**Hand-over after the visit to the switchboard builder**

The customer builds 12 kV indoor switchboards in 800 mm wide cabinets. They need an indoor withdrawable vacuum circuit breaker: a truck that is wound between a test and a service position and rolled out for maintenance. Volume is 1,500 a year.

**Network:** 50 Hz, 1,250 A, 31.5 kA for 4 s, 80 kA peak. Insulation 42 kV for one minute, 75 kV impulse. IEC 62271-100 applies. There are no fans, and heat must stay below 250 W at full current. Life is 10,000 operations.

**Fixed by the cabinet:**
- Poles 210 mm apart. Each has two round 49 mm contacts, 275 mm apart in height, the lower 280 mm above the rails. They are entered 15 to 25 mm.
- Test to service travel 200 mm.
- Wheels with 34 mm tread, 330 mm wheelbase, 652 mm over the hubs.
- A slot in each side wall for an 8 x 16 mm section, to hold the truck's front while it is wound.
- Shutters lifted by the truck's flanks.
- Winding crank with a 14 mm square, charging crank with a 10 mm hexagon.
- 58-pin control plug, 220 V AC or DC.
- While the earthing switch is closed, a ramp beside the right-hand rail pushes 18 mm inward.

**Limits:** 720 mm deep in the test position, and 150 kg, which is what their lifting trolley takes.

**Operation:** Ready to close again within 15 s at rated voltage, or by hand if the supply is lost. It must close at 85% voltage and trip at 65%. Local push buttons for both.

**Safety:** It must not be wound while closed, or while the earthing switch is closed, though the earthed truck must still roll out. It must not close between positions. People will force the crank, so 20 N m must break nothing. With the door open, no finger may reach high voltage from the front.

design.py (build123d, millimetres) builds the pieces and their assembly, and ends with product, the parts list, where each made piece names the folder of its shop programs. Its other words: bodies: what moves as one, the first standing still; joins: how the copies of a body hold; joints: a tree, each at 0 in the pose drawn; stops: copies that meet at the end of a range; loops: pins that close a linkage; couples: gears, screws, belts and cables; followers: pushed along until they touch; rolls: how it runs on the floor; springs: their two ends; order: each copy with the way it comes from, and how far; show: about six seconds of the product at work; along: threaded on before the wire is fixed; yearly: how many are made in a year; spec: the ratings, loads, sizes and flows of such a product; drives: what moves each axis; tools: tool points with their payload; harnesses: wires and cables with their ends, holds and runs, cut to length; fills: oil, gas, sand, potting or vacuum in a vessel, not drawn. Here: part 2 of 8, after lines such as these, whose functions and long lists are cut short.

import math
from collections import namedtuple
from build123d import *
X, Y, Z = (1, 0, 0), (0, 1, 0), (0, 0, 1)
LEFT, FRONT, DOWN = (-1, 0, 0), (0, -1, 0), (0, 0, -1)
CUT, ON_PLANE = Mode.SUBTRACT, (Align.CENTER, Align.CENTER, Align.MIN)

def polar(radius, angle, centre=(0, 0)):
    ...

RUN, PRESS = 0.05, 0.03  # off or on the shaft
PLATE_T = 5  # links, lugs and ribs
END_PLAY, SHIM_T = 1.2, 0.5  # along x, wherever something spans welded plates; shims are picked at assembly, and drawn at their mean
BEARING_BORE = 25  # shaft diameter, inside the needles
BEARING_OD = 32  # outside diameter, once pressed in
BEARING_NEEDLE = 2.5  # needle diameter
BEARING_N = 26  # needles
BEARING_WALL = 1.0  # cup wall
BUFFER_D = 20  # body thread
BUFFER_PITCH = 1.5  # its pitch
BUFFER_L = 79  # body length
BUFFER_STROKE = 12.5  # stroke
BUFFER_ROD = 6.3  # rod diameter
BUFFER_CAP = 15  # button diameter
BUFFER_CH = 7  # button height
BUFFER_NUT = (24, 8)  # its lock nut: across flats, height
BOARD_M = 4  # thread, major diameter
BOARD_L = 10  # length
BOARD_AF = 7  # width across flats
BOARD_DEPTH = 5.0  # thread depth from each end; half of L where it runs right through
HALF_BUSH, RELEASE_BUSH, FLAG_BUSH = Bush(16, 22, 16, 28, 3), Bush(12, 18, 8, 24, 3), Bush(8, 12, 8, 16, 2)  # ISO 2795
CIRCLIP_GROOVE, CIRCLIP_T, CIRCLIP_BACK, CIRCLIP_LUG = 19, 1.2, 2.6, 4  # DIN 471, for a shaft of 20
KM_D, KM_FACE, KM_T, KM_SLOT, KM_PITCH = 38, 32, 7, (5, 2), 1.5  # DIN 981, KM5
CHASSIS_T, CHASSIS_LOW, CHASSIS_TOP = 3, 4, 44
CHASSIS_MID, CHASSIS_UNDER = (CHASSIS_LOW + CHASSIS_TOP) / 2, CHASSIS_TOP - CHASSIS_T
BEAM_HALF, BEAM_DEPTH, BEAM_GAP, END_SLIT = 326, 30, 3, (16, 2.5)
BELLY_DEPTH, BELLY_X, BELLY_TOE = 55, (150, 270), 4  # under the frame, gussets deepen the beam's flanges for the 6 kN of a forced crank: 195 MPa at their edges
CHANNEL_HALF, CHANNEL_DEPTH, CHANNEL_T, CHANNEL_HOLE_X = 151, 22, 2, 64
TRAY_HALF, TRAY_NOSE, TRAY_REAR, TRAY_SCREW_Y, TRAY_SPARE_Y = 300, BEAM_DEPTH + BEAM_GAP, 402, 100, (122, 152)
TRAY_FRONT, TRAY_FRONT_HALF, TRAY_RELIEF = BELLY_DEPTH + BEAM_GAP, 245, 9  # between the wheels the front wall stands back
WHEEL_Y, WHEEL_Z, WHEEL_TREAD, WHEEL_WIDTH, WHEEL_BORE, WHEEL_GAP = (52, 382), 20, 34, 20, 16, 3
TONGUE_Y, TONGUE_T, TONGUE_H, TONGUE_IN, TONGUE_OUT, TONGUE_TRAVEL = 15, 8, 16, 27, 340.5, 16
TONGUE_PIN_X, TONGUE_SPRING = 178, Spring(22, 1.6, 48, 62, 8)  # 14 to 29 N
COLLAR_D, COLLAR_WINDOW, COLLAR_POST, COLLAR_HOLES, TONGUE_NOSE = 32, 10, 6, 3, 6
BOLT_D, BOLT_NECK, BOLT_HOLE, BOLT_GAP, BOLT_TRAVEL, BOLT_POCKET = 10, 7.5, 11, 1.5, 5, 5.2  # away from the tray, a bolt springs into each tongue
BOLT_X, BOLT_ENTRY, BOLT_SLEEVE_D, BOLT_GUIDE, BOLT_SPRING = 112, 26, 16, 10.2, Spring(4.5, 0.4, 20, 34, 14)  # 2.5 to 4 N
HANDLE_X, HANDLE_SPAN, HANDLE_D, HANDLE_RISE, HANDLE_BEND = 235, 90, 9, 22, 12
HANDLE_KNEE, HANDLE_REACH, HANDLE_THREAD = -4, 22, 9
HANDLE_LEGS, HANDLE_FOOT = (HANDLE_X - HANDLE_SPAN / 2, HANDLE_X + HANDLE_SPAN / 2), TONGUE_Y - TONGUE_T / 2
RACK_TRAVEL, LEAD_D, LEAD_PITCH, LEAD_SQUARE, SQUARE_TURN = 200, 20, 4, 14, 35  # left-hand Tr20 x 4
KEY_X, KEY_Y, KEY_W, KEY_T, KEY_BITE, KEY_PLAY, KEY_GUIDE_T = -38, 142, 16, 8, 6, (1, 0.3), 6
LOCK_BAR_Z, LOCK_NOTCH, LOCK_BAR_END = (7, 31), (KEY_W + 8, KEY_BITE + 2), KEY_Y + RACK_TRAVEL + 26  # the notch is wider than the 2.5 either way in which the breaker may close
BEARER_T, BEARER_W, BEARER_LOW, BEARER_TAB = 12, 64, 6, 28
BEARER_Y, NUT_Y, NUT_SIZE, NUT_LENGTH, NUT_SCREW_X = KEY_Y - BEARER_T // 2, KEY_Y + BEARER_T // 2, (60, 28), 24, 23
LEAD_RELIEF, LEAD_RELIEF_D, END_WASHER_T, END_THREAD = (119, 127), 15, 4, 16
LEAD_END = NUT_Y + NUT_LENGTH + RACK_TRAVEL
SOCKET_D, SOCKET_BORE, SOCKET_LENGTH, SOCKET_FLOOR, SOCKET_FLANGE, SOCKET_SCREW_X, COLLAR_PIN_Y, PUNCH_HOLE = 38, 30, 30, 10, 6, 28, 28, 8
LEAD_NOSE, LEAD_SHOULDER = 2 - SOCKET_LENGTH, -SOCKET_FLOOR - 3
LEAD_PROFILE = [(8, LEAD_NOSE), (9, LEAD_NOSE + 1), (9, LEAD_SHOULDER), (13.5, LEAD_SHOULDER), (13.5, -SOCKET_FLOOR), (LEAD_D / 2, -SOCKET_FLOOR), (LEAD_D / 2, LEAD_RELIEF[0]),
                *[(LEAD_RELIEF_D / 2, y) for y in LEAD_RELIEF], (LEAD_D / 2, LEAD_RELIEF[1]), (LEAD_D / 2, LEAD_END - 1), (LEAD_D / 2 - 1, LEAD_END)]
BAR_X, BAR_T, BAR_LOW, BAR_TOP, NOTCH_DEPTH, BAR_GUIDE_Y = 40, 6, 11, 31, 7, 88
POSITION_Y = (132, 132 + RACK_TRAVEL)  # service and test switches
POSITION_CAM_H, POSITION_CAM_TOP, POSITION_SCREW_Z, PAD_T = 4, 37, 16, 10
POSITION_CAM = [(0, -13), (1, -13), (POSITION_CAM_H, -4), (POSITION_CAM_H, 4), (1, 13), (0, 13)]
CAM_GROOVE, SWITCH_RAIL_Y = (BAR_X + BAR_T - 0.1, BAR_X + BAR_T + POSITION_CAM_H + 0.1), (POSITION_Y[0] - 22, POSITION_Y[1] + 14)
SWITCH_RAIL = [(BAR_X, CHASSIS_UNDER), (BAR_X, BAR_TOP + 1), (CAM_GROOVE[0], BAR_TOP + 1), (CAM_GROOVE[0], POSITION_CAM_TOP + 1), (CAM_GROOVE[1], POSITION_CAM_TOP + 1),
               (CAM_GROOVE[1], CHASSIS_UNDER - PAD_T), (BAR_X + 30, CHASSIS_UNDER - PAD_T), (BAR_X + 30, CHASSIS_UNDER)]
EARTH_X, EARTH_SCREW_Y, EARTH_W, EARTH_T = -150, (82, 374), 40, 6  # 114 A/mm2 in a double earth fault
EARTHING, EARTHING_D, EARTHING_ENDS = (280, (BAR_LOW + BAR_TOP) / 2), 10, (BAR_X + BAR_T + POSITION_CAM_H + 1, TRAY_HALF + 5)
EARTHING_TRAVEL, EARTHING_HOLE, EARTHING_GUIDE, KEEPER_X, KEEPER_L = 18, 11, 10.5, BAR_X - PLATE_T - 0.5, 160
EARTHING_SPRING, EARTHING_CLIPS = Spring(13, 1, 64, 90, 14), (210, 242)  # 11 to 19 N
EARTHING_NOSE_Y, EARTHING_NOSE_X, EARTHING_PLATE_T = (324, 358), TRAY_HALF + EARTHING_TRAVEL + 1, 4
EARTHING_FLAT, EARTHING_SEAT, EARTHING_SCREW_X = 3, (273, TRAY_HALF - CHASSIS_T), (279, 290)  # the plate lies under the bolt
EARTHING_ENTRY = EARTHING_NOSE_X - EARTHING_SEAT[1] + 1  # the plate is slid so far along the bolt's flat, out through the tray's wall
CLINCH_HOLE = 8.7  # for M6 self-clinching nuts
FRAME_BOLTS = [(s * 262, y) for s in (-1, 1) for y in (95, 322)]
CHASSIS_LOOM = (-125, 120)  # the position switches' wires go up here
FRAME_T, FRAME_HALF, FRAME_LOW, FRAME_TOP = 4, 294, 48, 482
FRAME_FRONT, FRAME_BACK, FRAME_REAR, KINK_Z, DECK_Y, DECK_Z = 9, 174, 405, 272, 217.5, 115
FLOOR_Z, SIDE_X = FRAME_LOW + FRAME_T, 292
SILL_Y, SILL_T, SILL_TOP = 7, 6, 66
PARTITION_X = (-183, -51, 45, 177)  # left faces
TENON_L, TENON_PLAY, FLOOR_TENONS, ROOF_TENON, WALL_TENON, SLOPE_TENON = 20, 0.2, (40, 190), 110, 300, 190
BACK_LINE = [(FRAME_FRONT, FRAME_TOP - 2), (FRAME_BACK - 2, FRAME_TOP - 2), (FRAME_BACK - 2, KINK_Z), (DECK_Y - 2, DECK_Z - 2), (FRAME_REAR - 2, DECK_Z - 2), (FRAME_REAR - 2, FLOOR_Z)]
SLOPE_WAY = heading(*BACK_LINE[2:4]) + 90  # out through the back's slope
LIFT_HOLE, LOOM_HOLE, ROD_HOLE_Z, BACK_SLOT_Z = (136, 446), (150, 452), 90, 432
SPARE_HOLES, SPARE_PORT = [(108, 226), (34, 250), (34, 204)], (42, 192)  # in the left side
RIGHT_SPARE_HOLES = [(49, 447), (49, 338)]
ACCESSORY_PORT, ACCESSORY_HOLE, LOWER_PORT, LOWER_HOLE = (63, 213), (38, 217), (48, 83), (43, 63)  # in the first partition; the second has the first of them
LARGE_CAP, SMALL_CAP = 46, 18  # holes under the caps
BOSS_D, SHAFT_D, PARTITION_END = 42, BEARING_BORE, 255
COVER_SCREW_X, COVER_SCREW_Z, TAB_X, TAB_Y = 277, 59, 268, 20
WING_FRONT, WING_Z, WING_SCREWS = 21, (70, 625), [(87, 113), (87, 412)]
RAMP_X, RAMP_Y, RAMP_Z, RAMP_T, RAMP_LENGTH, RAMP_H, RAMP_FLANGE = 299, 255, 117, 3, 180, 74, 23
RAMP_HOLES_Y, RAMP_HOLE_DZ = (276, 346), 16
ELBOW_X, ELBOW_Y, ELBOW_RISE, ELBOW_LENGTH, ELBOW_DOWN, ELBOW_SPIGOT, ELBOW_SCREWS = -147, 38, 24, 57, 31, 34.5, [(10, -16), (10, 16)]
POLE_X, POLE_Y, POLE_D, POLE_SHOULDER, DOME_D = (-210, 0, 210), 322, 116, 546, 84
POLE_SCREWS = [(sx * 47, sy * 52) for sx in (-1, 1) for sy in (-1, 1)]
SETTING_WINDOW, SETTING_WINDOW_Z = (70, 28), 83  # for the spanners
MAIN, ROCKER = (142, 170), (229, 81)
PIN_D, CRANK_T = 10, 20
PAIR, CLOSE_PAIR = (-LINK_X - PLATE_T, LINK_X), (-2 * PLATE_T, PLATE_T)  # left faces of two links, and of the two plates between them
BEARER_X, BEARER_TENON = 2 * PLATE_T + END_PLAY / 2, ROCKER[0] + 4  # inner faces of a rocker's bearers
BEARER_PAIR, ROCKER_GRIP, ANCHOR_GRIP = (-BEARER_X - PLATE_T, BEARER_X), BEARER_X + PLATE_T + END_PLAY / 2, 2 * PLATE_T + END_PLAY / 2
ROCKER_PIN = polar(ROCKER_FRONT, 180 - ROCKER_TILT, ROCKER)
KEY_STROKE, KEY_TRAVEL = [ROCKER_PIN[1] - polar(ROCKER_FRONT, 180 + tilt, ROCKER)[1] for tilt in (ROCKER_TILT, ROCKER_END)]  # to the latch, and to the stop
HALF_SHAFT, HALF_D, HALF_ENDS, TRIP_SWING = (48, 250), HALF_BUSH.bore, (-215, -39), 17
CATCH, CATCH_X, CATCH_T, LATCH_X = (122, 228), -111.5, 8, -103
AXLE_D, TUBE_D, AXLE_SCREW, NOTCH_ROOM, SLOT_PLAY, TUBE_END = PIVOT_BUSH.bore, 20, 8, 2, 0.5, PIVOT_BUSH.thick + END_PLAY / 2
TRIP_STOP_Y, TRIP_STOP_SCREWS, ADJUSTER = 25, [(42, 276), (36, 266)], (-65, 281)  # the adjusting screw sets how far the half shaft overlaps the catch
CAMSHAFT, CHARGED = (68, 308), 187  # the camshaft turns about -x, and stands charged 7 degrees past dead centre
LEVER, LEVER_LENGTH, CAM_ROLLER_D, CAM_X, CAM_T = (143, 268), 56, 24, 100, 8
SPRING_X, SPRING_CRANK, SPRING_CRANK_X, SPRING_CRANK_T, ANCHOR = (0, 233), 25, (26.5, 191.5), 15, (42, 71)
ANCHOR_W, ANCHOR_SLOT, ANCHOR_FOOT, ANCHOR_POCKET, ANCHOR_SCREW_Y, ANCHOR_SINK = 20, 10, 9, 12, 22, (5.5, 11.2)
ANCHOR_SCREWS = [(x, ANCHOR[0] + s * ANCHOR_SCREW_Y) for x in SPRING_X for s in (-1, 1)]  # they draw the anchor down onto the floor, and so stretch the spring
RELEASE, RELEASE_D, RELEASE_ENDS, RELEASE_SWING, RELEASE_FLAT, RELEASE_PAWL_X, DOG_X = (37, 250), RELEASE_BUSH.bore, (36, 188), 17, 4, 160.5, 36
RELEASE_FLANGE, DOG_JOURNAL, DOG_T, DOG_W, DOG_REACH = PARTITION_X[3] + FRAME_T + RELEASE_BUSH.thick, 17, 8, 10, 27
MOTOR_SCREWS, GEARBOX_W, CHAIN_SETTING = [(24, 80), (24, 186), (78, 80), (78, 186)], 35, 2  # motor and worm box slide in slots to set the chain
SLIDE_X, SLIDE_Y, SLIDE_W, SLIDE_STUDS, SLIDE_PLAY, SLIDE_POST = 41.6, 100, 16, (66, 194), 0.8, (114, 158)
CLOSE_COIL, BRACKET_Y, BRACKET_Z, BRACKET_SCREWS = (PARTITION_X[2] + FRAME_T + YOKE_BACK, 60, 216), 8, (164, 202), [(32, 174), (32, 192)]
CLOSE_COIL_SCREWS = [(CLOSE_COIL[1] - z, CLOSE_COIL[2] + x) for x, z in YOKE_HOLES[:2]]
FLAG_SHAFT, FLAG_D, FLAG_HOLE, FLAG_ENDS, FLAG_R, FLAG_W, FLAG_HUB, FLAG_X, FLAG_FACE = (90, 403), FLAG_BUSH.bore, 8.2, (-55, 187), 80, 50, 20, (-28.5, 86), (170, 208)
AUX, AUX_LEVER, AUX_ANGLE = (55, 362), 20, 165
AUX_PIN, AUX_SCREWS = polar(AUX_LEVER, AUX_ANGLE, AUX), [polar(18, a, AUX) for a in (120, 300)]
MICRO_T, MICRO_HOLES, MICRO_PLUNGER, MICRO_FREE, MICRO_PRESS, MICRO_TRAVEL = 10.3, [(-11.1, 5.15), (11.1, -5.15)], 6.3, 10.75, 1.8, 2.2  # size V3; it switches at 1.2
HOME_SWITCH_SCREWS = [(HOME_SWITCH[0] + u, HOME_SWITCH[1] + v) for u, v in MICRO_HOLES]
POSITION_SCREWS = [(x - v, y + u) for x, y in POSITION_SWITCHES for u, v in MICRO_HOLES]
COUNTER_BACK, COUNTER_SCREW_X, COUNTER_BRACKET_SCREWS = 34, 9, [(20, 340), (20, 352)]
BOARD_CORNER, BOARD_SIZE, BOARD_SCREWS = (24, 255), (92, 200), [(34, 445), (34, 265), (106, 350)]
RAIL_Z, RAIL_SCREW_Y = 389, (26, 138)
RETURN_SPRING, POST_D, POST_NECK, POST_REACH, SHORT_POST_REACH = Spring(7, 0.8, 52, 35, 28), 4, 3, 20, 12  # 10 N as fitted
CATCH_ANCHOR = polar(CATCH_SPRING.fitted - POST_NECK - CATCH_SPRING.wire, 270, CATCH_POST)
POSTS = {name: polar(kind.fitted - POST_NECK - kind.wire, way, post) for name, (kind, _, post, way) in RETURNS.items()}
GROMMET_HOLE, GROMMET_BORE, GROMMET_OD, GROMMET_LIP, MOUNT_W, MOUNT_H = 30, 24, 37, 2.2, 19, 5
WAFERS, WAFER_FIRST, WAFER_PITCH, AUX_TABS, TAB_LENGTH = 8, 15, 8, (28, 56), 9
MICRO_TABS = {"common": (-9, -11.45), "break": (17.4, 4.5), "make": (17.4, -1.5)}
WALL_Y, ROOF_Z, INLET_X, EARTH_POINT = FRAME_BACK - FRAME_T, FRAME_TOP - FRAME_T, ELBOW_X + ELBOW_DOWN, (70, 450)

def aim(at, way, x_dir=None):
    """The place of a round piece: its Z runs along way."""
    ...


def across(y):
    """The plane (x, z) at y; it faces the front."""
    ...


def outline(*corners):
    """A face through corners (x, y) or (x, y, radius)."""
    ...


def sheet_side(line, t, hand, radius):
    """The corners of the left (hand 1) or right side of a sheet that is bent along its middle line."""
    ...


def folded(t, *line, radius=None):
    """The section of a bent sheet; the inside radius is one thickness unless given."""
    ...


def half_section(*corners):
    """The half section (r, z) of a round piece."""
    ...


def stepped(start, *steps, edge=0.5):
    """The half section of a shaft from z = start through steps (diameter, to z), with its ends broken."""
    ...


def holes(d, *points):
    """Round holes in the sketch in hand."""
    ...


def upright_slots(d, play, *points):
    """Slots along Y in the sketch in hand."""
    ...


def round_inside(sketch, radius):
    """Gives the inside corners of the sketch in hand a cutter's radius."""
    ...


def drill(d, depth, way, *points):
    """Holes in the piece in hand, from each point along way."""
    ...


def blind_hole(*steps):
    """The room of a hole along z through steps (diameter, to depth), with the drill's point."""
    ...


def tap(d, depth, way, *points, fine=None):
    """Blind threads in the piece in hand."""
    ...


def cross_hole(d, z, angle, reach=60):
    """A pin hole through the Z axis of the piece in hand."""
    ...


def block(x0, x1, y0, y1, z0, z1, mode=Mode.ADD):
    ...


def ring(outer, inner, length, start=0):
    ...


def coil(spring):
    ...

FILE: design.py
# ======== Standard parts
CAP_HEAD = {3: (5.5, 2.5), 4: (7, 3), 5: (8.5, 4), 6: (10, 5), 8: (13, 6), 10: (16, 8), 12: (18, 10), 16: (24, 14)}
PAN_HEAD = {2.2: (4.2, 1.8), 3: (5.6, 2.4), 4: (8, 3.1), 5: (9.5, 3.7), 6: (12, 4.6)}
NUT = {3: (5.5, 2.4), 4: (7, 3.2), 5: (8, 4.7), 6: (10, 5.2), 8: (13, 6.8), 10: (16, 8.4), 12: (18, 10.8), BUFFER_D: BUFFER_NUT}
SERRATED_WASHER = {4: (8, 4.3, 0.5), 5: (10, 5.3, 0.6)}  # DIN 6798 A, drawn flat; the teeth bite through the paint
LOCK_WASHER = {4: (4.1, 7.6, 0.9), 5: (5.1, 9.2, 1.2), 6: (6.1, 11.8, 1.6), 8: (8.1, 14.8, 2), 10: (10.2, 18.1, 2.2), 16: (16.2, 27.4, 3.5)}
CLIP = {5: (11, 0.7), 6: (12, 0.7), 7: (14, 0.9), 8: (16, 1), 10: (20, 1.2), 12: (23, 1.3)}  # DIN 6799 by groove: outside, thickness


def groove(size, z, d):
    """The steps of a shaft of diameter d up to and through a clip's groove at z."""
    return (d, z), (size, z + CLIP[size][1] + 0.05)


def cap_screw(d, length):
    with BuildPart() as screw:
        revolve(stepped(-length, (d, 0), (CAP_HEAD[d][0], d), edge=0.4), Axis.Z)
        with BuildSketch(Plane.XY.offset(d)):
            RegularPolygon(CAP_HEAD[d][1] / 2, 6, major_radius=False)
        extrude(amount=-0.55 * d, mode=CUT)
    return screw.part


def pan_screw(d, length):
    head, high = PAN_HEAD[d]
    with BuildPart() as screw:
        revolve(half_section((0, -length), (d / 2 - 0.4, -length), (d / 2, 0.4 - length), (d / 2, 0), (head / 2, 0), (head / 2, high, high / 2), (0, high)), Axis.Z)
        with BuildSketch(Plane.XY.offset(high)):
            Rectangle(head / 2, d / 5)
            Rectangle(d / 5, head / 2)
        extrude(amount=-0.6 * high, mode=CUT)
    return screw.part


def sunk_screw(d, length):
    with BuildPart() as screw:
        revolve(half_section((0, -length), (0.4 * d, -length), (d / 2, d / 10 - length), (d / 2, -0.62 * d), (1.12 * d, 0), (0, 0)), Axis.Z)
        with BuildSketch():
            RegularPolygon(d / 3, 6, major_radius=False)
        extrude(amount=-0.35 * d, mode=CUT)
    return screw.part


def set_screw(d, length):
    with BuildPart() as screw:
        revolve(stepped(-length, (d, 0)), Axis.Z)
        with BuildSketch():
            RegularPolygon(d / 4, 6, major_radius=False)
        extrude(amount=-0.6 * d, mode=CUT)
    return screw.part


def hex_nut(d, high=None):
    with BuildPart() as nut:
        with BuildSketch():
            RegularPolygon(NUT[d][0] / 2, 6, major_radius=False)
            holes(d)
        extrude(amount=high or NUT[d][1])
    return nut.part


def insert_nut():
    """ISO 7040, M12."""
    with BuildPart() as nut:
        add(hex_nut(12))
        revolve(half_section((6, NUT[12][1]), (8.45, NUT[12][1]), (7.2, 14.4), (6, 14.4)), Axis.Z)
    return nut.part


def flange_nut():
    """DIN 6923, M5."""
    with BuildPart() as nut:
        add(hex_nut(5, 5))
        revolve(half_section((2.5, 0), (5.9, 0), (5.9, 1), (2.5, 2.2)), Axis.Z)
    return nut.part


def cap_nut():
    """DIN 1587, M8."""
    with BuildPart() as nut:
        add(hex_nut(8, 6.4))
        revolve(half_section((4, 6.4), (6.15, 6.4), (6.15, 16, 6), (0, 16), (0, 9.6), (4, 9.6)), Axis.Z)
    return nut.part


def e_clip(size):
    with BuildPart() as clip:
        with BuildSketch():
            Circle(CLIP[size][0] / 2)
            holes(size)
            Rectangle(2 * size, 0.82 * size, align=(Align.MIN, Align.CENTER), mode=CUT)
        extrude(amount=CLIP[size][1])
    return clip.part


def dowel(d, length):
    with BuildPart() as pin:
        revolve(stepped(0, (d, length), edge=d / 10), Axis.Z)
    return pin.part


def spring_pin(d, length):
    """ISO 8752, as driven in."""
    with BuildPart() as pin:
        revolve(stepped(0, (d, length), edge=d / 12), Axis.Z)
        drill(0.6 * d, length, Z, (0, 0, 0))
        block(0, d, -d / 20, d / 20, 0, length, CUT)
    return pin.part


def spring_washer(d):
    """DIN 127 B, drawn flat."""
    bore, outer, thick = LOCK_WASHER[d]
    with BuildPart() as washer:
        add(ring(outer, bore, thick))
        block(0, outer, -thick / 4, thick / 4, 0, thick, CUT)
    return washer.part


def make_clinch_nut():
    with BuildPart() as nut:
        revolve(half_section((3, -0.9), (CLINCH_HOLE / 2, -0.9), (CLINCH_HOLE / 2, 0), (5.5, 0), (5.5, 4), (3, 4)), Axis.Z)
    return nut.part


def make_rivet():
    with BuildPart() as rivet:
        revolve(half_section((0, -23), (4.35, -23, 2.9), (4.35, -20), (2.5, -20), (2.5, 0), (4.35, 0), (4.35, 3, 2.9), (0, 3)), Axis.Z)
    return rivet.part


def bearing_cup(length):
    with BuildPart() as cup:
        Cylinder(BEARING_OD / 2, length)
        fillet(cup.edges().filter_by(GeomType.CIRCLE), 0.8 * BEARING_WALL)  # drawn and rolled over
        Cylinder(BEARING_OD / 2 - BEARING_WALL, length - 2 * BEARING_WALL, mode=Mode.SUBTRACT)
        Cylinder(BEARING_BORE / 2 + 0.2 * BEARING_NEEDLE, length, mode=Mode.SUBTRACT)  # the lips keep the cage in
    return Pos(0, 0, length / 2) * cup.part


def bearing_needles(length):
    middle, room = (BEARING_BORE + BEARING_NEEDLE) / 2, length - 2 * BEARING_WALL
    with BuildPart() as needles:
        Cylinder(middle + 0.25 * BEARING_NEEDLE, room - 0.2)  # the cage
        Cylinder(middle - 0.2 * BEARING_NEEDLE, room, mode=Mode.SUBTRACT)
        with PolarLocations(middle, BEARING_N):
            Cylinder(BEARING_NEEDLE / 2 - 0.01, room - 0.4 * BEARING_NEEDLE - 0.6)
    return Pos(0, 0, length / 2) * needles.part


def make_buffer_body():
    high = (Align.CENTER, Align.CENTER, Align.MAX)
    with BuildPart() as body:
        Cylinder(BUFFER_D / 2 - BUFFER_PITCH, BUFFER_L, align=high)
        with Locations((0, 0, -3)):
            Cylinder(BUFFER_D / 2, BUFFER_L - 3 - 0.4 * BUFFER_D, align=high)
        with Locations((0, 0.37 * BUFFER_D + 5, 0.3 * BUFFER_D - BUFFER_L), (0, -0.37 * BUFFER_D - 5, 0.3 * BUFFER_D - BUFFER_L)):
            Box(BUFFER_D, 10, BUFFER_D, align=high, mode=Mode.SUBTRACT)  # spanner flats
        Cylinder(BUFFER_ROD / 2 + 0.1, BUFFER_STROKE + 2 * BUFFER_ROD + 2, align=high, mode=Mode.SUBTRACT)
    return body.part


def make_buffer_rod():
    with BuildPart() as rod:
        with Locations((0, 0, -2 * BUFFER_ROD)):
            Cylinder(BUFFER_ROD / 2, BUFFER_STROKE + 3 + 2 * BUFFER_ROD, align=(Align.CENTER, Align.CENTER, Align.MIN))
        with Locations((0, 0, BUFFER_STROKE + 3)):
            Cylinder(BUFFER_CAP / 2, BUFFER_CH, align=(Align.CENTER, Align.CENTER, Align.MIN))
        chamfer(rod.edges().group_by(Axis.Z)[-1], 0.3 * BUFFER_CH)
    return rod.part


def make_board_standoff():
    up = (Align.CENTER, Align.CENTER, Align.MIN)
    with BuildPart() as standoff:
        Cylinder(0.59 * BOARD_AF, BOARD_L, align=up)
        chamfer(standoff.edges().filter_by(GeomType.CIRCLE), 0.08 * BOARD_AF)  # turned ends, which cut the hexagon's corners
        with BuildSketch():
            RegularPolygon(BOARD_AF / 2, 6, major_radius=False, rotation=30)
        extrude(amount=BOARD_L, mode=Mode.INTERSECT)
        with Locations((0, 0, 0), (0, 0, BOARD_L - BOARD_DEPTH)):
            Cylinder(BOARD_M / 2, BOARD_DEPTH, align=up, mode=Mode.SUBTRACT)  # threads, at their major diameter
    return standoff.part


def flanged_bush(bush):
    """Its flange lies on z = 0."""
    bore, outer, low, edge = bush.bore / 2, bush.outer / 2, bush.thick - bush.length, 0.4
    with BuildPart() as piece:
        revolve(half_section((bore, low), (outer - edge, low), (outer, low + edge), (outer, 0), (bush.flange / 2, 0), (bush.flange / 2, bush.thick - edge),
                             (bush.flange / 2 - edge, bush.thick), (bore, bush.thick)), Axis.Z)
    return piece.part


def make_circlip():
    inner = CIRCLIP_GROOVE / 2
    lugs = [polar(inner + CIRCLIP_LUG / 2, 270 + s * 20) for s in (-1, 1)]
    with BuildPart() as clip:
        with BuildSketch():
            with Locations((0, 0.2 * CIRCLIP_BACK)):
                Circle(inner + 0.8 * CIRCLIP_BACK)
            add(outline((0, 0), polar(2 * inner, 250), polar(2 * inner, 290)), mode=CUT)
            with Locations(*lugs):
                Circle(CIRCLIP_LUG / 2 + 0.2)
            holes(CIRCLIP_GROOVE)
            holes(2, *lugs)
        extrude(amount=CIRCLIP_T)
    return clip.part


def make_slotted_nut():
    with BuildPart() as nut:
        revolve(half_section((SHAFT_D / 2, 0), (KM_FACE / 2, 0), (KM_D / 2, 1.7), (KM_D / 2, KM_T), (SHAFT_D / 2, KM_T)), Axis.Z)
        with PolarLocations(KM_D / 2, 4, 45):
            Box(2 * KM_SLOT[1], KM_SLOT[0], KM_T, align=ON_PLANE, mode=CUT)
    return nut.part


def make_microswitch_body():
    with BuildPart() as body:
        with BuildSketch():
            RectangleRounded(27.8, 15.9, 1)
            holes(3.1, *MICRO_HOLES)
        extrude(amount=MICRO_T)
        drill(3.4, 6, FRONT, (MICRO_PLUNGER, 7.95, MICRO_T / 2))
        with BuildSketch(Plane.XY.offset(MICRO_T / 2)):
            with Locations(MICRO_TABS["common"]):
                Rectangle(0.5, TAB_LENGTH)
            with Locations(MICRO_TABS["break"], MICRO_TABS["make"]):
                Rectangle(TAB_LENGTH, 0.5)
        extrude(amount=2.4, both=True)
    return body.part


def make_microswitch_plunger():
    with BuildPart() as plunger:
        with BuildSketch(across(MICRO_FREE)):
            with Locations((MICRO_PLUNGER, MICRO_T / 2)):
                Circle(1.6)
        extrude(amount=6)
        fillet(plunger.edges().group_by(Axis.Y)[-1], 1)
    return plunger.part


# ======== Chassis
def make_tray():
    wall, top = TRAY_HALF - CHASSIS_T / 2, CHASSIS_TOP - CHASSIS_T / 2
    front, rear, recess = TRAY_FRONT + CHASSIS_T / 2, TRAY_REAR - CHASSIS_T / 2, BELLY_X[1] + 2 * BEAM_GAP
    with BuildPart() as tray:
        with BuildSketch(across(TRAY_REAR)):
            add(folded(CHASSIS_T, (-wall, CHASSIS_LOW), (-wall, top), (wall, top), (wall, CHASSIS_LOW)))
        extrude(amount=TRAY_REAR - TRAY_NOSE)
        with Locations((0, TRAY_REAR, CHASSIS_TOP)):
            Box(2 * TRAY_HALF, 2 * TRAY_RELIEF, 2 * TRAY_RELIEF, mode=CUT)  # corner reliefs
        block(-recess, recess, TRAY_NOSE, TRAY_FRONT + TRAY_RELIEF, CHASSIS_UNDER, CHASSIS_TOP, CUT)
        for y, root, half in ((front, TRAY_FRONT + TRAY_RELIEF, TRAY_FRONT_HALF), (rear, TRAY_REAR - TRAY_RELIEF, TRAY_HALF - TRAY_RELIEF)):
            with BuildSketch(Plane.YZ):
                add(folded(CHASSIS_T, (y, CHASSIS_LOW), (y, top), (root, top)))
            extrude(amount=half, both=True)
        drill(12.2, CHASSIS_T, X, *[(x, y, WHEEL_Z) for x in (-TRAY_HALF, TRAY_HALF - CHASSIS_T) for y in WHEEL_Y])
        drill(CLINCH_HOLE, CHASSIS_T, LEFT, (TRAY_HALF, TRAY_SCREW_Y, CHASSIS_MID))
        drill(5, CHASSIS_T, X, *[(-TRAY_HALF, y, WHEEL_Z) for y in TRAY_SPARE_Y])
        with BuildSketch(across(TRAY_FRONT + CHASSIS_T)):
            with Locations((0, CHASSIS_MID)):
                Circle(LEAD_D / 2 + 0.5)
            with Locations((BAR_X + BAR_T / 2, (BAR_LOW + BAR_TOP) / 2)):
                Rectangle(BAR_T + 0.5, BAR_TOP - BAR_LOW + 0.5)
            with Locations((KEY_X, sum(LOCK_BAR_Z) / 2)):
                Rectangle(KEY_T + 2 * KEY_PLAY[0], LOCK_BAR_Z[1] - LOCK_BAR_Z[0] + 2 * KEY_PLAY[1])
        with BuildSketch(Plane.XY.offset(CHASSIS_UNDER)), Locations((KEY_X, KEY_Y)):
            Rectangle(KEY_T + 2 * KEY_PLAY[0], KEY_W + 2 * KEY_PLAY[1])
        with BuildSketch(Plane.YZ.offset(TRAY_HALF - CHASSIS_T)), Locations((sum(EARTHING_NOSE_Y) / 2, EARTHING[1] - EARTHING_FLAT - EARTHING_PLATE_T / 2)):
            Rectangle(EARTHING_NOSE_Y[1] - EARTHING_NOSE_Y[0] + 2, EARTHING_PLATE_T + 1)
        extrude(amount=CHASSIS_T, mode=CUT)
        drill(14, CHASSIS_T, FRONT, (0, TRAY_REAR, CHASSIS_MID))  # for the end screw
        drill(EARTHING_HOLE, CHASSIS_T, LEFT, (TRAY_HALF, *EARTHING))
        block(-BEARER_TAB / 2 - 0.2, BEARER_TAB / 2 + 0.2, BEARER_Y - 0.2, NUT_Y + 0.2, CHASSIS_UNDER, CHASSIS_TOP, CUT)
        drill(11, CHASSIS_T, Z, *[(*p, CHASSIS_UNDER) for p in FRAME_BOLTS])
        drill(11, CHASSIS_T, Z, *[(EARTH_X, y, CHASSIS_UNDER) for y in EARTH_SCREW_Y])
        drill(3, CHASSIS_T, Z, *[(*p, CHASSIS_UNDER) for p in POSITION_SCREWS])
        drill(GROMMET_HOLE + 20, CHASSIS_T, Z, (*CHASSIS_LOOM, CHASSIS_UNDER))
        block(SLIDE_X - 3, SLIDE_X + 6, SLIDE_Y - 11, SLIDE_Y + 11, CHASSIS_UNDER, CHASSIS_TOP, CUT)
    return tray.part


def make_bar_guide():
    """With the tray's front wall it keeps the position bar, and so the beam, square."""
    with BuildPart() as guide:
        with BuildSketch():
            add(outline((BAR_X - 8, BAR_LOW - 6, 2), (BAR_X + BAR_T + 24, BAR_LOW - 6, 2), (BAR_X + BAR_T + 24, CHASSIS_UNDER), (BAR_X - 8, CHASSIS_UNDER)))
            with Locations((BAR_X + BAR_T / 2, (BAR_LOW + BAR_TOP) / 2)):
                Rectangle(BAR_T + 0.5, BAR_TOP - BAR_LOW + 0.5, mode=CUT)
        extrude(amount=CHASSIS_T)
    return guide.part


def nut_bearer_blank():
    half = [(BEARER_W / 2, BEARER_LOW, 3), (BEARER_W / 2, CHASSIS_UNDER, 0), (BEARER_TAB / 2, CHASSIS_UNDER, 0), (BEARER_TAB / 2, CHASSIS_TOP, 0)]
    with BuildPart() as blank:
        extrude(outline(*half, *[(-x, z, r) for x, z, r in half[::-1]]), amount=BEARER_T)
    return blank.part


def make_nut_bearer():
    with BuildPart() as bearer:
        add(nut_bearer_blank())
        drill(LEAD_D + 1, BEARER_T, Z, (0, CHASSIS_MID, 0))
        drill(6.6, BEARER_T, Z, (-NUT_SCREW_X, CHASSIS_MID, 0), (NUT_SCREW_X, CHASSIS_MID, 0))
    return bearer.part


def make_bearer_rib():
    """Either side of the lead screw, between the tray's front wall and the bearer."""
    front, low = TRAY_FRONT + CHASSIS_T, BEARER_LOW + 4
    with BuildPart() as rib:
        extrude(outline((front, low), (BEARER_Y, low), (BEARER_Y, CHASSIS_UNDER), (front, CHASSIS_UNDER, CHASSIS_T)), amount=PLATE_T)
    return rib.part


def make_racking_lock():
    """Hangs on the tail of the middle rocker's front pin, with no lost motion."""
    half, foot, eye = KEY_W / 2, LOCK_BAR_Z[1] - KEY_BITE + KEY_STROKE, ROCKER_PIN[1]
    with BuildPart() as lock:
        with BuildSketch() as profile:
            add(outline((KEY_Y - half, foot, 1), (KEY_Y + half, foot, 1), (KEY_Y + half, eye), (KEY_Y - half, eye)))
            with Locations((KEY_Y, eye)):
                Circle(PIN_D / 2 + KEY_T + 1)
            round_inside(profile, 3)
            with Locations((KEY_Y, eye)):
                SlotCenterToCenter(1, PIN_D + 0.2, mode=CUT)
        extrude(amount=KEY_T)
    return lock.part


def make_lock_guide():
    """A fork under the tray; it backs the racking lock close above the lock bar."""
    back, mouth, gap = -KEY_T / 2 - KEY_PLAY[0], -BEARER_W / 2 - KEY_X, KEY_W / 2 + KEY_PLAY[1]
    half = [(back, gap, 0), (mouth, gap, 0), (mouth, gap + 14, 3), (back - 10, gap + 14, 3)]
    with BuildPart() as guide:
        extrude(outline(*half, *[(x, -y, r) for x, y, r in half[::-1]]), amount=KEY_GUIDE_T)
    return guide.part


def make_wheel():
    with BuildPart() as wheel:
        revolve(half_section((WHEEL_BORE / 2, 0), (WHEEL_Z, 0, 1), (WHEEL_Z, 3, 1), (WHEEL_TREAD / 2, 4.5, 1), (WHEEL_TREAD / 2, WHEEL_WIDTH, 1.5), (WHEEL_BORE / 2, WHEEL_WIDTH)), Axis.Z)
    return wheel.part


def make_wheel_axle():
    seat = WHEEL_GAP + WHEEL_WIDTH + 0.3
    with BuildPart() as axle:
        revolve(stepped(-21, (12, 0), (WHEEL_BORE - RUN, seat), (24, BEAM_HALF - TRAY_HALF), edge=1), Axis.Z)
    return axle.part


def make_beam():
    low, top, web = CHASSIS_LOW + CHASSIS_T / 2, CHASSIS_TOP - CHASSIS_T / 2, CHASSIS_T / 2
    with BuildPart() as beam:
        with BuildSketch(Plane.YZ):
            add(folded(CHASSIS_T, (BEAM_DEPTH, low), (web, low), (web, top), (BEAM_DEPTH, top)))
        extrude(amount=BEAM_HALF, both=True)
        with BuildSketch(across(CHASSIS_T)):
            with Locations(*[(s * (x - TONGUE_TRAVEL / 2), CHASSIS_MID) for s in (-1, 1) for x in HANDLE_LEGS]):
                SlotOverall(TONGUE_TRAVEL + HANDLE_D + 0.1, HANDLE_D + 0.6)
            with Locations((0, CHASSIS_MID)):
                Circle(LEAD_D / 2 + 0.5)
                with GridLocations(2 * SOCKET_SCREW_X, 0, 2, 1):
                    Circle(CLINCH_HOLE / 2)
                with GridLocations(2 * BOLT_X, 0, 2, 1):
                    Circle(BOLT_SLEEVE_D / 2 + 0.1)
            with Locations((CHANNEL_HOLE_X, CHASSIS_MID)):
                Circle(4.5)
        extrude(amount=CHASSIS_T, mode=CUT)
        drill(PUNCH_HOLE, CHASSIS_TOP, Z, (0, COLLAR_PIN_Y, 0))  # for the collar's pin
    return beam.part


def make_beam_gusset():
    """Butt welded all along the edge of either flange."""
    half = [(BELLY_X[1], BEAM_DEPTH, 0), (BELLY_X[1], BEAM_DEPTH + BELLY_TOE, 2), (BELLY_X[0], BELLY_DEPTH, 100)]
    with BuildPart() as gusset:
        extrude(outline(*half, *[(-x, y, r) for x, y, r in half[::-1]]), amount=CHASSIS_T)
        drill(PUNCH_HOLE, CHASSIS_T, Z, (0, COLLAR_PIN_Y, 0))
    return gusset.part


def make_door_channel():
    """The cabinet's door hooks behind its flanges."""
    low, top, web = CHASSIS_LOW - CHANNEL_T / 2, CHASSIS_TOP + CHANNEL_T / 2, -CHANNEL_T / 2
    with BuildPart() as channel:
        with BuildSketch(Plane.YZ):
            add(folded(CHANNEL_T, (-CHANNEL_DEPTH, low), (web, low), (web, top), (-CHANNEL_DEPTH, top), radius=1))
        extrude(amount=CHANNEL_HALF, both=True)
        with BuildSketch():
            for s in (-1, 1):
                add(outline((s * CHANNEL_HALF, -7), (s * CHANNEL_HALF, -CHANNEL_DEPTH), (s * (CHANNEL_HALF - 28), -CHANNEL_DEPTH)))
                with Locations((s * 78, -13)):
                    Circle(2)
        extrude(amount=CHASSIS_TOP + CHANNEL_T, mode=CUT)
        with Locations((-CHANNEL_HOLE_X, 0, CHASSIS_LOW), (CHANNEL_HOLE_X, 0, CHASSIS_LOW)):
            Box(24, 14, 8, mode=CUT)
        drill(LEAD_D + 1, CHANNEL_T, FRONT, (0, 0, CHASSIS_MID))
        drill(6.6, CHANNEL_T, FRONT, (-SOCKET_SCREW_X, 0, CHASSIS_MID), (SOCKET_SCREW_X, 0, CHASSIS_MID))
        drill(9, CHANNEL_T, FRONT, (CHANNEL_HOLE_X, 0, CHASSIS_MID))
    return channel.part


def guide_outline():
    """Fills the beam, and has a window for the tongue."""
    low = CHASSIS_LOW + CHASSIS_T
    with BuildSketch() as guide:
        add(outline((CHASSIS_T, low, CHASSIS_T), (BEAM_DEPTH, low), (BEAM_DEPTH, CHASSIS_UNDER), (CHASSIS_T, CHASSIS_UNDER, CHASSIS_T)))
        with Locations((TONGUE_Y, CHASSIS_MID)):
            Rectangle(TONGUE_T + 0.5, TONGUE_H + 0.5, mode=CUT)
    return guide.sketch


def make_tongue_guide():
    with BuildPart() as guide:
        with BuildSketch():
            add(guide_outline())
            with Locations((TONGUE_Y, CHASSIS_LOW + CHASSIS_T), (TONGUE_Y, CHASSIS_UNDER)):
                Rectangle(END_SLIT[0], 2 * END_SLIT[1], mode=CUT)
        extrude(amount=CHASSIS_T)
    return guide.part

def tongue_blank():
    half = [(TONGUE_IN, TONGUE_NOSE / 2, 1), (TONGUE_IN + 6, TONGUE_NOSE / 2, 2), (TONGUE_IN + 11, TONGUE_H / 2, 2), (TONGUE_OUT, TONGUE_H / 2, 3)]
    with BuildPart() as blank:
        with BuildSketch():
            add(outline(*half, *[(x, -y, r) for x, y, r in half[::-1]]))
            holes(5.5, *[(x, 0) for x in HANDLE_LEGS])
            holes(4, (TONGUE_PIN_X, 0))
            with Locations((BOLT_X + BOLT_ENTRY / 2, 0)):
                SlotCenterToCenter(BOLT_ENTRY, BOLT_NECK + 0.6, mode=CUT)
        extrude(amount=-TONGUE_T)
    return blank.part


def make_tongue():
    """Its front lies on z = 0. The bolt goes in through the slot's far end, and locks in the counterbore at the near one."""
    with BuildPart() as tongue:
        add(tongue_blank())
        drill(BOLT_HOLE, BOLT_TRAVEL - BOLT_GAP, DOWN, (BOLT_X, 0, 0))
        drill(BOLT_HOLE, TONGUE_T, DOWN, (BOLT_X + BOLT_ENTRY, 0, 0))
    return tongue.part


def make_handle():
    half, setback = HANDLE_SPAN / 2, HANDLE_BEND * math.tan(math.radians(HANDLE_RISE / 2))
    risen = lambda reach: polar(reach, 180 - HANDLE_RISE, (HANDLE_KNEE, 0))
    with BuildPart() as handle:
        with BuildLine() as path:
            foot = Line((-half, HANDLE_FOOT, 0), (-half, HANDLE_KNEE + setback, 0))
            rise = TangentArc(foot @ 1, (-half, *risen(setback)), tangent=FRONT)
            leg = Line(rise @ 1, (-half, *risen(HANDLE_REACH - HANDLE_BEND)))
            corner = TangentArc(leg @ 1, (HANDLE_BEND - half, *risen(HANDLE_REACH)), tangent=leg % 1)
            Line(corner @ 1, (0, *risen(HANDLE_REACH)))
        with BuildSketch(across(HANDLE_FOOT)), Locations((-half, 0)):
            Circle(HANDLE_D / 2)
        sweep(path=path.wire())
        mirror(about=Plane.YZ)
        tap(5, HANDLE_THREAD, FRONT, (-half, HANDLE_FOOT, 0), (half, HANDLE_FOOT, 0))
    return handle.part


def make_tongue_spring():
    return coil(TONGUE_SPRING)


def make_tongue_bolt():
    """The tray presses its neck into the tongue's slot; let go, its head enters the tongue, and the beam stays locked in the cabinet."""
    with BuildPart() as bolt:
        revolve(stepped(0.6, (BOLT_D, HANDLE_FOOT - BOLT_GAP), (BOLT_NECK, TRAY_FRONT)), Axis.Z)
        drill(BOLT_POCKET, BOLT_SPRING.fitted, Z, (0, 0, 0))
    return bolt.part


def make_bolt_sleeve():
    return ring(BOLT_SLEEVE_D, BOLT_GUIDE, HANDLE_FOOT - 0.5)


def make_bolt_spring():
    return coil(BOLT_SPRING)


def make_crank_socket():
    with BuildPart() as socket:
        with BuildSketch(Plane.XY.offset(CHANNEL_T)):
            add(outline(*[corner for s in (-1, 1) for corner in ((0, s * 20.5, SOCKET_D / 2), (-s * 38, s * 7, 9), (-s * 38, -s * 7, 9))]))
            holes(6.6, (-SOCKET_SCREW_X, 0), (SOCKET_SCREW_X, 0))
        extrude(amount=SOCKET_FLANGE - CHANNEL_T)
        revolve(half_section((0, SOCKET_FLANGE), (SOCKET_D / 2, SOCKET_FLANGE), (SOCKET_D / 2, SOCKET_LENGTH - 0.5), (SOCKET_D / 2 - 0.5, SOCKET_LENGTH), (0, SOCKET_LENGTH)), Axis.Z)
        revolve(stepped(0, (LEAD_D + 0.1, SOCKET_FLOOR), (SOCKET_BORE, SOCKET_LENGTH), edge=0), Axis.Z, mode=CUT)
    return socket.part


def make_lead_screw():
    with BuildPart() as screw:
        revolve(half_section((0, LEAD_NOSE), *LEAD_PROFILE, (0, LEAD_END)), Axis.Z)
        add(Pos(0, 0, LEAD_NOSE) * blind_hole((5, 5)), mode=CUT)
        tap(8, END_THREAD, DOWN, (0, 0, LEAD_END))
        with BuildSketch(Plane.XY.offset(LEAD_SHOULDER)):
            Circle(10)
            Rectangle(LEAD_SQUARE, LEAD_SQUARE, rotation=SQUARE_TURN, mode=CUT)
        extrude(amount=-SOCKET_LENGTH, mode=CUT)
        cross_hole(5, COLLAR_PIN_Y, 90)
    return screw.part


def screw_collar_blank():
    with BuildPart() as blank:
        revolve(stepped(CHASSIS_T + 0.2, (COLLAR_D, TRAY_FRONT), edge=1.5), Axis.Z)
        drill(LEAD_D + 0.1, TRAY_FRONT, Z, (0, 0, 0))
    return blank.part


def make_screw_collar():
    with BuildPart() as collar:
        add(screw_collar_blank())
        for k in range(COLLAR_HOLES):
            cross_hole(5, COLLAR_PIN_Y, 90 + k * 180 / COLLAR_HOLES)
        with Locations((0, 0, TONGUE_Y)), GridLocations(COLLAR_D + COLLAR_POST, 0, 2, 1):
            Box(COLLAR_D, COLLAR_D, COLLAR_WINDOW, mode=CUT)
    return collar.part


def make_racking_nut():
    with BuildPart() as nut:
        with BuildSketch():
            Rectangle(*NUT_SIZE)
            holes(LEAD_D)
            holes(6, (-NUT_SCREW_X, 0), (NUT_SCREW_X, 0))
        extrude(amount=NUT_LENGTH)
    return nut.part


def make_position_bar():
    """Guides the beam; the interlock slide drops into its notches in the test and the service position."""
    with BuildPart() as bar:
        with BuildSketch():
            add(outline((BEAM_DEPTH, BAR_LOW), (POSITION_Y[1] + 14, BAR_LOW, 3), (POSITION_Y[1] + 14, BAR_TOP, 3), (BEAM_DEPTH, BAR_TOP)))
            add(guide_outline())
            with Locations((SLIDE_Y, BAR_TOP), (SLIDE_Y + RACK_TRAVEL, BAR_TOP)):
                add(outline((-14, 0), (-2, -NOTCH_DEPTH), (2, -NOTCH_DEPTH), (14, 0)), mode=CUT)
            holes(3, (POSITION_Y[1], POSITION_SCREW_Z))
            holes(EARTHING_HOLE, EARTHING)
        extrude(amount=BAR_T)
    return bar.part


def make_lock_bar():
    """Its notches take the racking lock in the test and the service position."""
    low, top = LOCK_BAR_Z
    with BuildPart() as bar:
        with BuildSketch():
            add(outline((BEAM_DEPTH, low), (LOCK_BAR_END, low, 3), (LOCK_BAR_END, top, 3), (BEAM_DEPTH, top)))
            add(guide_outline())
            with Locations((KEY_Y, top), (KEY_Y + RACK_TRAVEL, top)):
                RectangleRounded(LOCK_NOTCH[0], 2 * LOCK_NOTCH[1], 2, mode=CUT)
        extrude(amount=KEY_T)
    return bar.part


def make_position_cam():
    with BuildPart() as cam:
        extrude(outline(*POSITION_CAM), amount=POSITION_CAM_TOP - BAR_LOW)
        with Locations(aim((POSITION_CAM_H, 0, POSITION_SCREW_Z - BAR_LOW), X)):
            CounterSinkHole(1.7, 3.36, counter_sink_angle=90)
    return cam.part


def make_switch_rail():
    """Carries both position switches; its groove leads the cam past them. Its z runs to the front."""
    with BuildPart() as rail:
        with BuildSketch(Plane.XY.offset(-SWITCH_RAIL_Y[1])):
            add(outline(*SWITCH_RAIL))
        extrude(amount=SWITCH_RAIL_Y[1] - SWITCH_RAIL_Y[0])
        drill(3.1, PAD_T, FRONT, *[(x, CHASSIS_UNDER, -y) for x, y in POSITION_SCREWS])
    return rail.part


def make_earth_bar():
    (front, rear), high, low = EARTH_SCREW_Y, CHASSIS_UNDER - EARTH_T / 2, CHASSIS_LOW + EARTH_T / 2
    with BuildPart() as bar:
        with BuildSketch(Plane.YZ):
            add(folded(EARTH_T, (front - 16, high), (front + 28, high), (front + 58, low), (rear - 58, low), (rear - 28, high), (rear + 16, high)))
        extrude(amount=EARTH_W / 2, both=True)
        drill(11, EARTH_T, DOWN, *[(0, y, CHASSIS_UNDER) for y in EARTH_SCREW_Y])
    return bar.part


def earthing_bolt_blank():
    tip, end = EARTHING_ENDS
    return Solid.revolve(stepped(tip, *[step for x in EARTHING_CLIPS for step in groove(8, x, EARTHING_D)], (EARTHING_D, end), edge=1.5), 360, Axis.Z)


def make_earthing_bolt():
    """Lies along z, which is the breaker's x. One clip takes its spring, the other ends its stroke."""
    with BuildPart() as bolt:
        add(earthing_bolt_blank())
        block(-EARTHING_D, EARTHING_D, -EARTHING_D, -EARTHING_FLAT, EARTHING_SEAT[0] - EARTHING_ENTRY, EARTHING_SEAT[1] + 0.5, CUT)
        for x in EARTHING_SCREW_X:
            cross_hole(4, x, 90)
    return bolt.part


def make_earthing_plate():
    """Rests against the inside of the tray's wall; its nose stands out ahead of the rear wheel."""
    (inner, wall), (front, rear), root = EARTHING_SEAT, EARTHING_NOSE_Y, EARTHING[0] - 8
    with BuildPart() as plate:
        with BuildSketch():
            add(outline((inner, root, 3), (wall, root, 3), (wall, front), (EARTHING_NOSE_X, front, 6), (EARTHING_NOSE_X, rear, 6), (inner, rear, 12)))
            holes(4.5, *[(x, EARTHING[0]) for x in EARTHING_SCREW_X])
        extrude(amount=EARTHING_PLATE_T)
    return plate.part


def make_earthing_spring():
    return coil(EARTHING_SPRING)


def earthing_lug(root, hole):
    """Hangs under the tray; the origin is the earthing bolt."""
    top, eye = CHASSIS_UNDER - EARTHING[1], 13
    with BuildPart() as lug:
        with BuildSketch():
            add(outline((-eye, -eye, 5), (eye, -eye, 5), (root / 2, top - 4), (root / 2, top), (-root / 2, top), (-root / 2, top - 4)))
            holes(hole)
        extrude(amount=PLATE_T)
    return lug.part


def make_earthing_guide():
    return earthing_lug(30, EARTHING_GUIDE)


def make_earthing_keeper():
    """Behind the position bar it takes the bolt's nose, and the 6 kN of a forced crank."""
    return earthing_lug(KEEPER_L, EARTHING_HOLE)


# ======== Frame
def tenon(at, angle):
    """Adds a tenon to the edge of the sketch in hand, pointing along angle; its flanks lead it into its slot."""
    half, high = TENON_L / 2, FRAME_T - 1
    with Locations(Location(at, angle)):
        add(outline((0, -half), (high, high - half), (high, half - high), (0, half)))


def tenon_slots(thick, mode, *points):
    """For plates that stand across X; the points lie on their left faces."""
    with Locations(*[(x + thick / 2, y) for x, y in points]):
        Rectangle(thick + TENON_PLAY, TENON_L + TENON_PLAY, mode=mode)


def floor_blank():
    with BuildPart() as floor:
        with BuildSketch():
            add(outline((-FRAME_HALF, SILL_Y + SILL_T), (FRAME_HALF, SILL_Y + SILL_T), (FRAME_HALF, FRAME_REAR), (-FRAME_HALF, FRAME_REAR)))
            holes(11, *FRAME_BOLTS)
            holes(24, *[(EARTH_X, y) for y in EARTH_SCREW_Y])  # round the earth bar's nuts
            holes(GROMMET_HOLE, CHASSIS_LOOM)
            holes(24, *[(x + dx, POLE_Y + dy) for x in POLE_X for dx, dy in POLE_SCREWS])  # for the key
            with Locations(*[(x, POLE_Y) for x in POLE_X]):
                RectangleRounded(80, 50, 10, mode=CUT)  # for the rods' pins
            with Locations((SLIDE_X - 2.6, SLIDE_Y)):
                Rectangle(12, 20, mode=CUT)
            with Locations((KEY_X, KEY_Y)):
                Rectangle(KEY_T + 4, KEY_W + 4, mode=CUT)
            tenon_slots(FRAME_T, CUT, *[(x, y) for x in PARTITION_X for y in FLOOR_TENONS])
            tenon_slots(PLATE_T, CUT, *[(x + dx, BEARER_TENON) for x in POLE_X for dx in BEARER_PAIR])
        extrude(amount=FRAME_T)
    return floor.part


def make_floor():
    with BuildPart() as floor:
        add(floor_blank())
        with Locations(*[aim((*p, 0), DOWN) for p in ANCHOR_SCREWS]):
            CounterSinkHole(ANCHOR_SINK[0] / 2, ANCHOR_SINK[1] / 2, depth=FRAME_T, counter_sink_angle=90)
    return floor.part


def make_sill():
    with BuildPart() as sill:
        with BuildSketch():
            add(outline((-FRAME_HALF, FRAME_LOW), (FRAME_HALF, FRAME_LOW), (FRAME_HALF, SILL_TOP), (-FRAME_HALF, SILL_TOP)))
            holes(6, (-COVER_SCREW_X, COVER_SCREW_Z), (COVER_SCREW_X, COVER_SCREW_Z))
            with Locations(*[(x, SILL_TOP) for x in SPRING_X]):
                Rectangle(ANCHOR_W + 2 * END_PLAY, 2 * (SILL_TOP - FLOOR_Z), mode=CUT)  # for the spring anchors
        extrude(amount=SILL_T)
    return sill.part


def make_back():
    """Roof, back wall, slope, pole deck and rear wall in one sheet."""
    with BuildPart() as back:
        with BuildSketch(Plane.YZ):
            add(folded(FRAME_T, *BACK_LINE))
        extrude(amount=FRAME_HALF, both=True)
        drill(60, FRAME_T, DOWN, *[(x, POLE_Y, DECK_Z) for x in POLE_X])
        drill(11, FRAME_T, DOWN, *[(x + dx, POLE_Y + dy, DECK_Z) for x in POLE_X for dx, dy in POLE_SCREWS])
        drill(ELBOW_SPIGOT + 0.5, FRAME_T, DOWN, (INLET_X, ELBOW_Y, FRAME_TOP))
        drill(4.5, FRAME_T, DOWN, *[(ELBOW_X + dx, ELBOW_Y + dy, FRAME_TOP) for dx, dy in ELBOW_SCREWS])
        drill(4, FRAME_T, DOWN, (-TAB_X, TAB_Y, FRAME_TOP), (TAB_X, TAB_Y, FRAME_TOP))
        with BuildSketch(across(FRAME_BACK)):
            with Locations(*[(x, BACK_SLOT_Z) for x in POLE_X]):
                SlotOverall(19, 13, rotation=90)
            tenon_slots(FRAME_T, Mode.ADD, *[(x, WALL_TENON) for x in PARTITION_X])
        with BuildSketch(Plane.XY.offset(ROOF_Z)):
            tenon_slots(FRAME_T, Mode.ADD, *[(x, ROOF_TENON) for x in PARTITION_X])
        with BuildSketch(Plane((0, slope_y(SLOPE_TENON), SLOPE_TENON), x_dir=X, z_dir=(0, *polar(1, SLOPE_WAY)))):
            tenon_slots(PLATE_T, Mode.ADD, *[(x + dx, 0) for x in POLE_X for dx in CLOSE_PAIR])
        with BuildSketch(across(FRAME_REAR)):
            with Locations(*[(x, SETTING_WINDOW_Z) for x in POLE_X]):
                RectangleRounded(*SETTING_WINDOW, 5)
        extrude(amount=FRAME_T, mode=CUT)
    return back.part


def wall_outline():
    """Sides and partitions fit inside the back, on the floor and behind the sill."""
    return outline(*sheet_side(BACK_LINE, FRAME_T, -1, FRAME_T), (SILL_Y + SILL_T, FLOOR_Z), (SILL_Y + SILL_T, SILL_TOP), (FRAME_FRONT, SILL_TOP))


def frame_side(*own):
    with BuildPart() as plate:
        with BuildSketch():
            add(wall_outline())
            holes(34, LIFT_HOLE, CAMSHAFT)
            holes(LARGE_CAP, MAIN)
            holes(SMALL_CAP, ROCKER, (POLE_Y, ROD_HOLE_Z))
            holes(12, *[(y, RAMP_Z - RAMP_HOLE_DZ) for y in RAMP_HOLES_Y])
            holes(4, *WING_SCREWS)
            for d, *points in own:
                holes(d, *points)
        extrude(amount=FRAME_T)
    return plate.part


def make_left_side():
    return frame_side((4.5, *BOARD_SCREWS), (5, *SPARE_HOLES), (10, SPARE_PORT), (FLAG_D + 0.5, FLAG_SHAFT))  # the flags' shaft goes in under the wing


def make_right_side():
    return frame_side((4.5, *[(y, RAIL_Z) for y in RAIL_SCREW_Y]), (5, *RIGHT_SPARE_HOLES))


def partition(*own, slots=(), drive=()):
    """Slots (width, to the hole) let shafts that are longer than a bay in from the front; drive: the screws of the charging drive."""
    with BuildPart() as plate:
        with BuildSketch():
            add(wall_outline())
            add(outline((SILL_Y, SILL_TOP), (FRAME_FRONT, SILL_TOP), (FRAME_FRONT, ROOF_Z), (SILL_Y, ROOF_Z - 2)))  # the cover lies on this edge, so that a push on it works no button
            for at, angle in (*[((y, FLOOR_Z), 270) for y in FLOOR_TENONS], ((ROOF_TENON, ROOF_Z), 90), ((WALL_Y, WALL_TENON), 0)):
                tenon(at, angle)
            holes(BOSS_D, MAIN)
            holes(SMALL_CAP, ROCKER, ROCKER_PIN)
            with Locations((PARTITION_END, 0)):
                Rectangle(FRAME_REAR, DECK_Z, align=Align.MIN, mode=CUT)
            for wide, point in slots:
                with Locations(point):
                    Rectangle(point[0], wide, align=(Align.MAX, Align.CENTER), mode=CUT)
            if drive:
                upright_slots(6.6, CHAIN_SETTING, *drive)
            for d, *points in own:
                holes(d, *points)
        extrude(amount=FRAME_T)
    return plate.part


def make_first_partition():
    return partition((HALF_BUSH.outer, HALF_SHAFT), (AXLE_SCREW + 0.2, CATCH), (10, AUX, LOWER_HOLE), (5.5, *AUX_SCREWS), (4.5, *BRACKET_SCREWS), (FLAG_D + 0.5, FLAG_SHAFT), (GROMMET_HOLE, LOOM_HOLE),
                     (14, ACCESSORY_PORT, LOWER_PORT), (9, ACCESSORY_HOLE), slots=[(HALF_D + SLOT_PLAY, HALF_SHAFT), (10, AUX)])


def make_second_partition():
    return partition((HALF_BUSH.outer, HALF_SHAFT), (AXLE_SCREW + 0.2, CATCH), (FLAG_HOLE, FLAG_SHAFT), (5.5, CATCH_ANCHOR), (4.5, *BRACKET_SCREWS), (3.4, *TRIP_STOP_SCREWS), (POST_D, POSTS["trip"]),
                     (4, *COUNTER_BRACKET_SCREWS, EARTH_POINT), (GROMMET_HOLE, LOOM_HOLE), (14, ACCESSORY_PORT))


def make_third_partition():
    return partition((BOSS_D, CAMSHAFT), (AXLE_SCREW + 0.2, LEVER), (DOG_JOURNAL, RELEASE), (FLAG_HOLE, FLAG_SHAFT), (4.5, *CLOSE_COIL_SCREWS),
                     (POST_D, POSTS["feeler"], POSTS["slide"]), (6, *[(SLIDE_Y, z) for z in SLIDE_STUDS]), (5, *HOME_SWITCH_SCREWS), (GROMMET_HOLE, LOOM_HOLE),
                     slots=[(RELEASE_D + SLOT_PLAY, RELEASE)], drive=MOTOR_SCREWS)
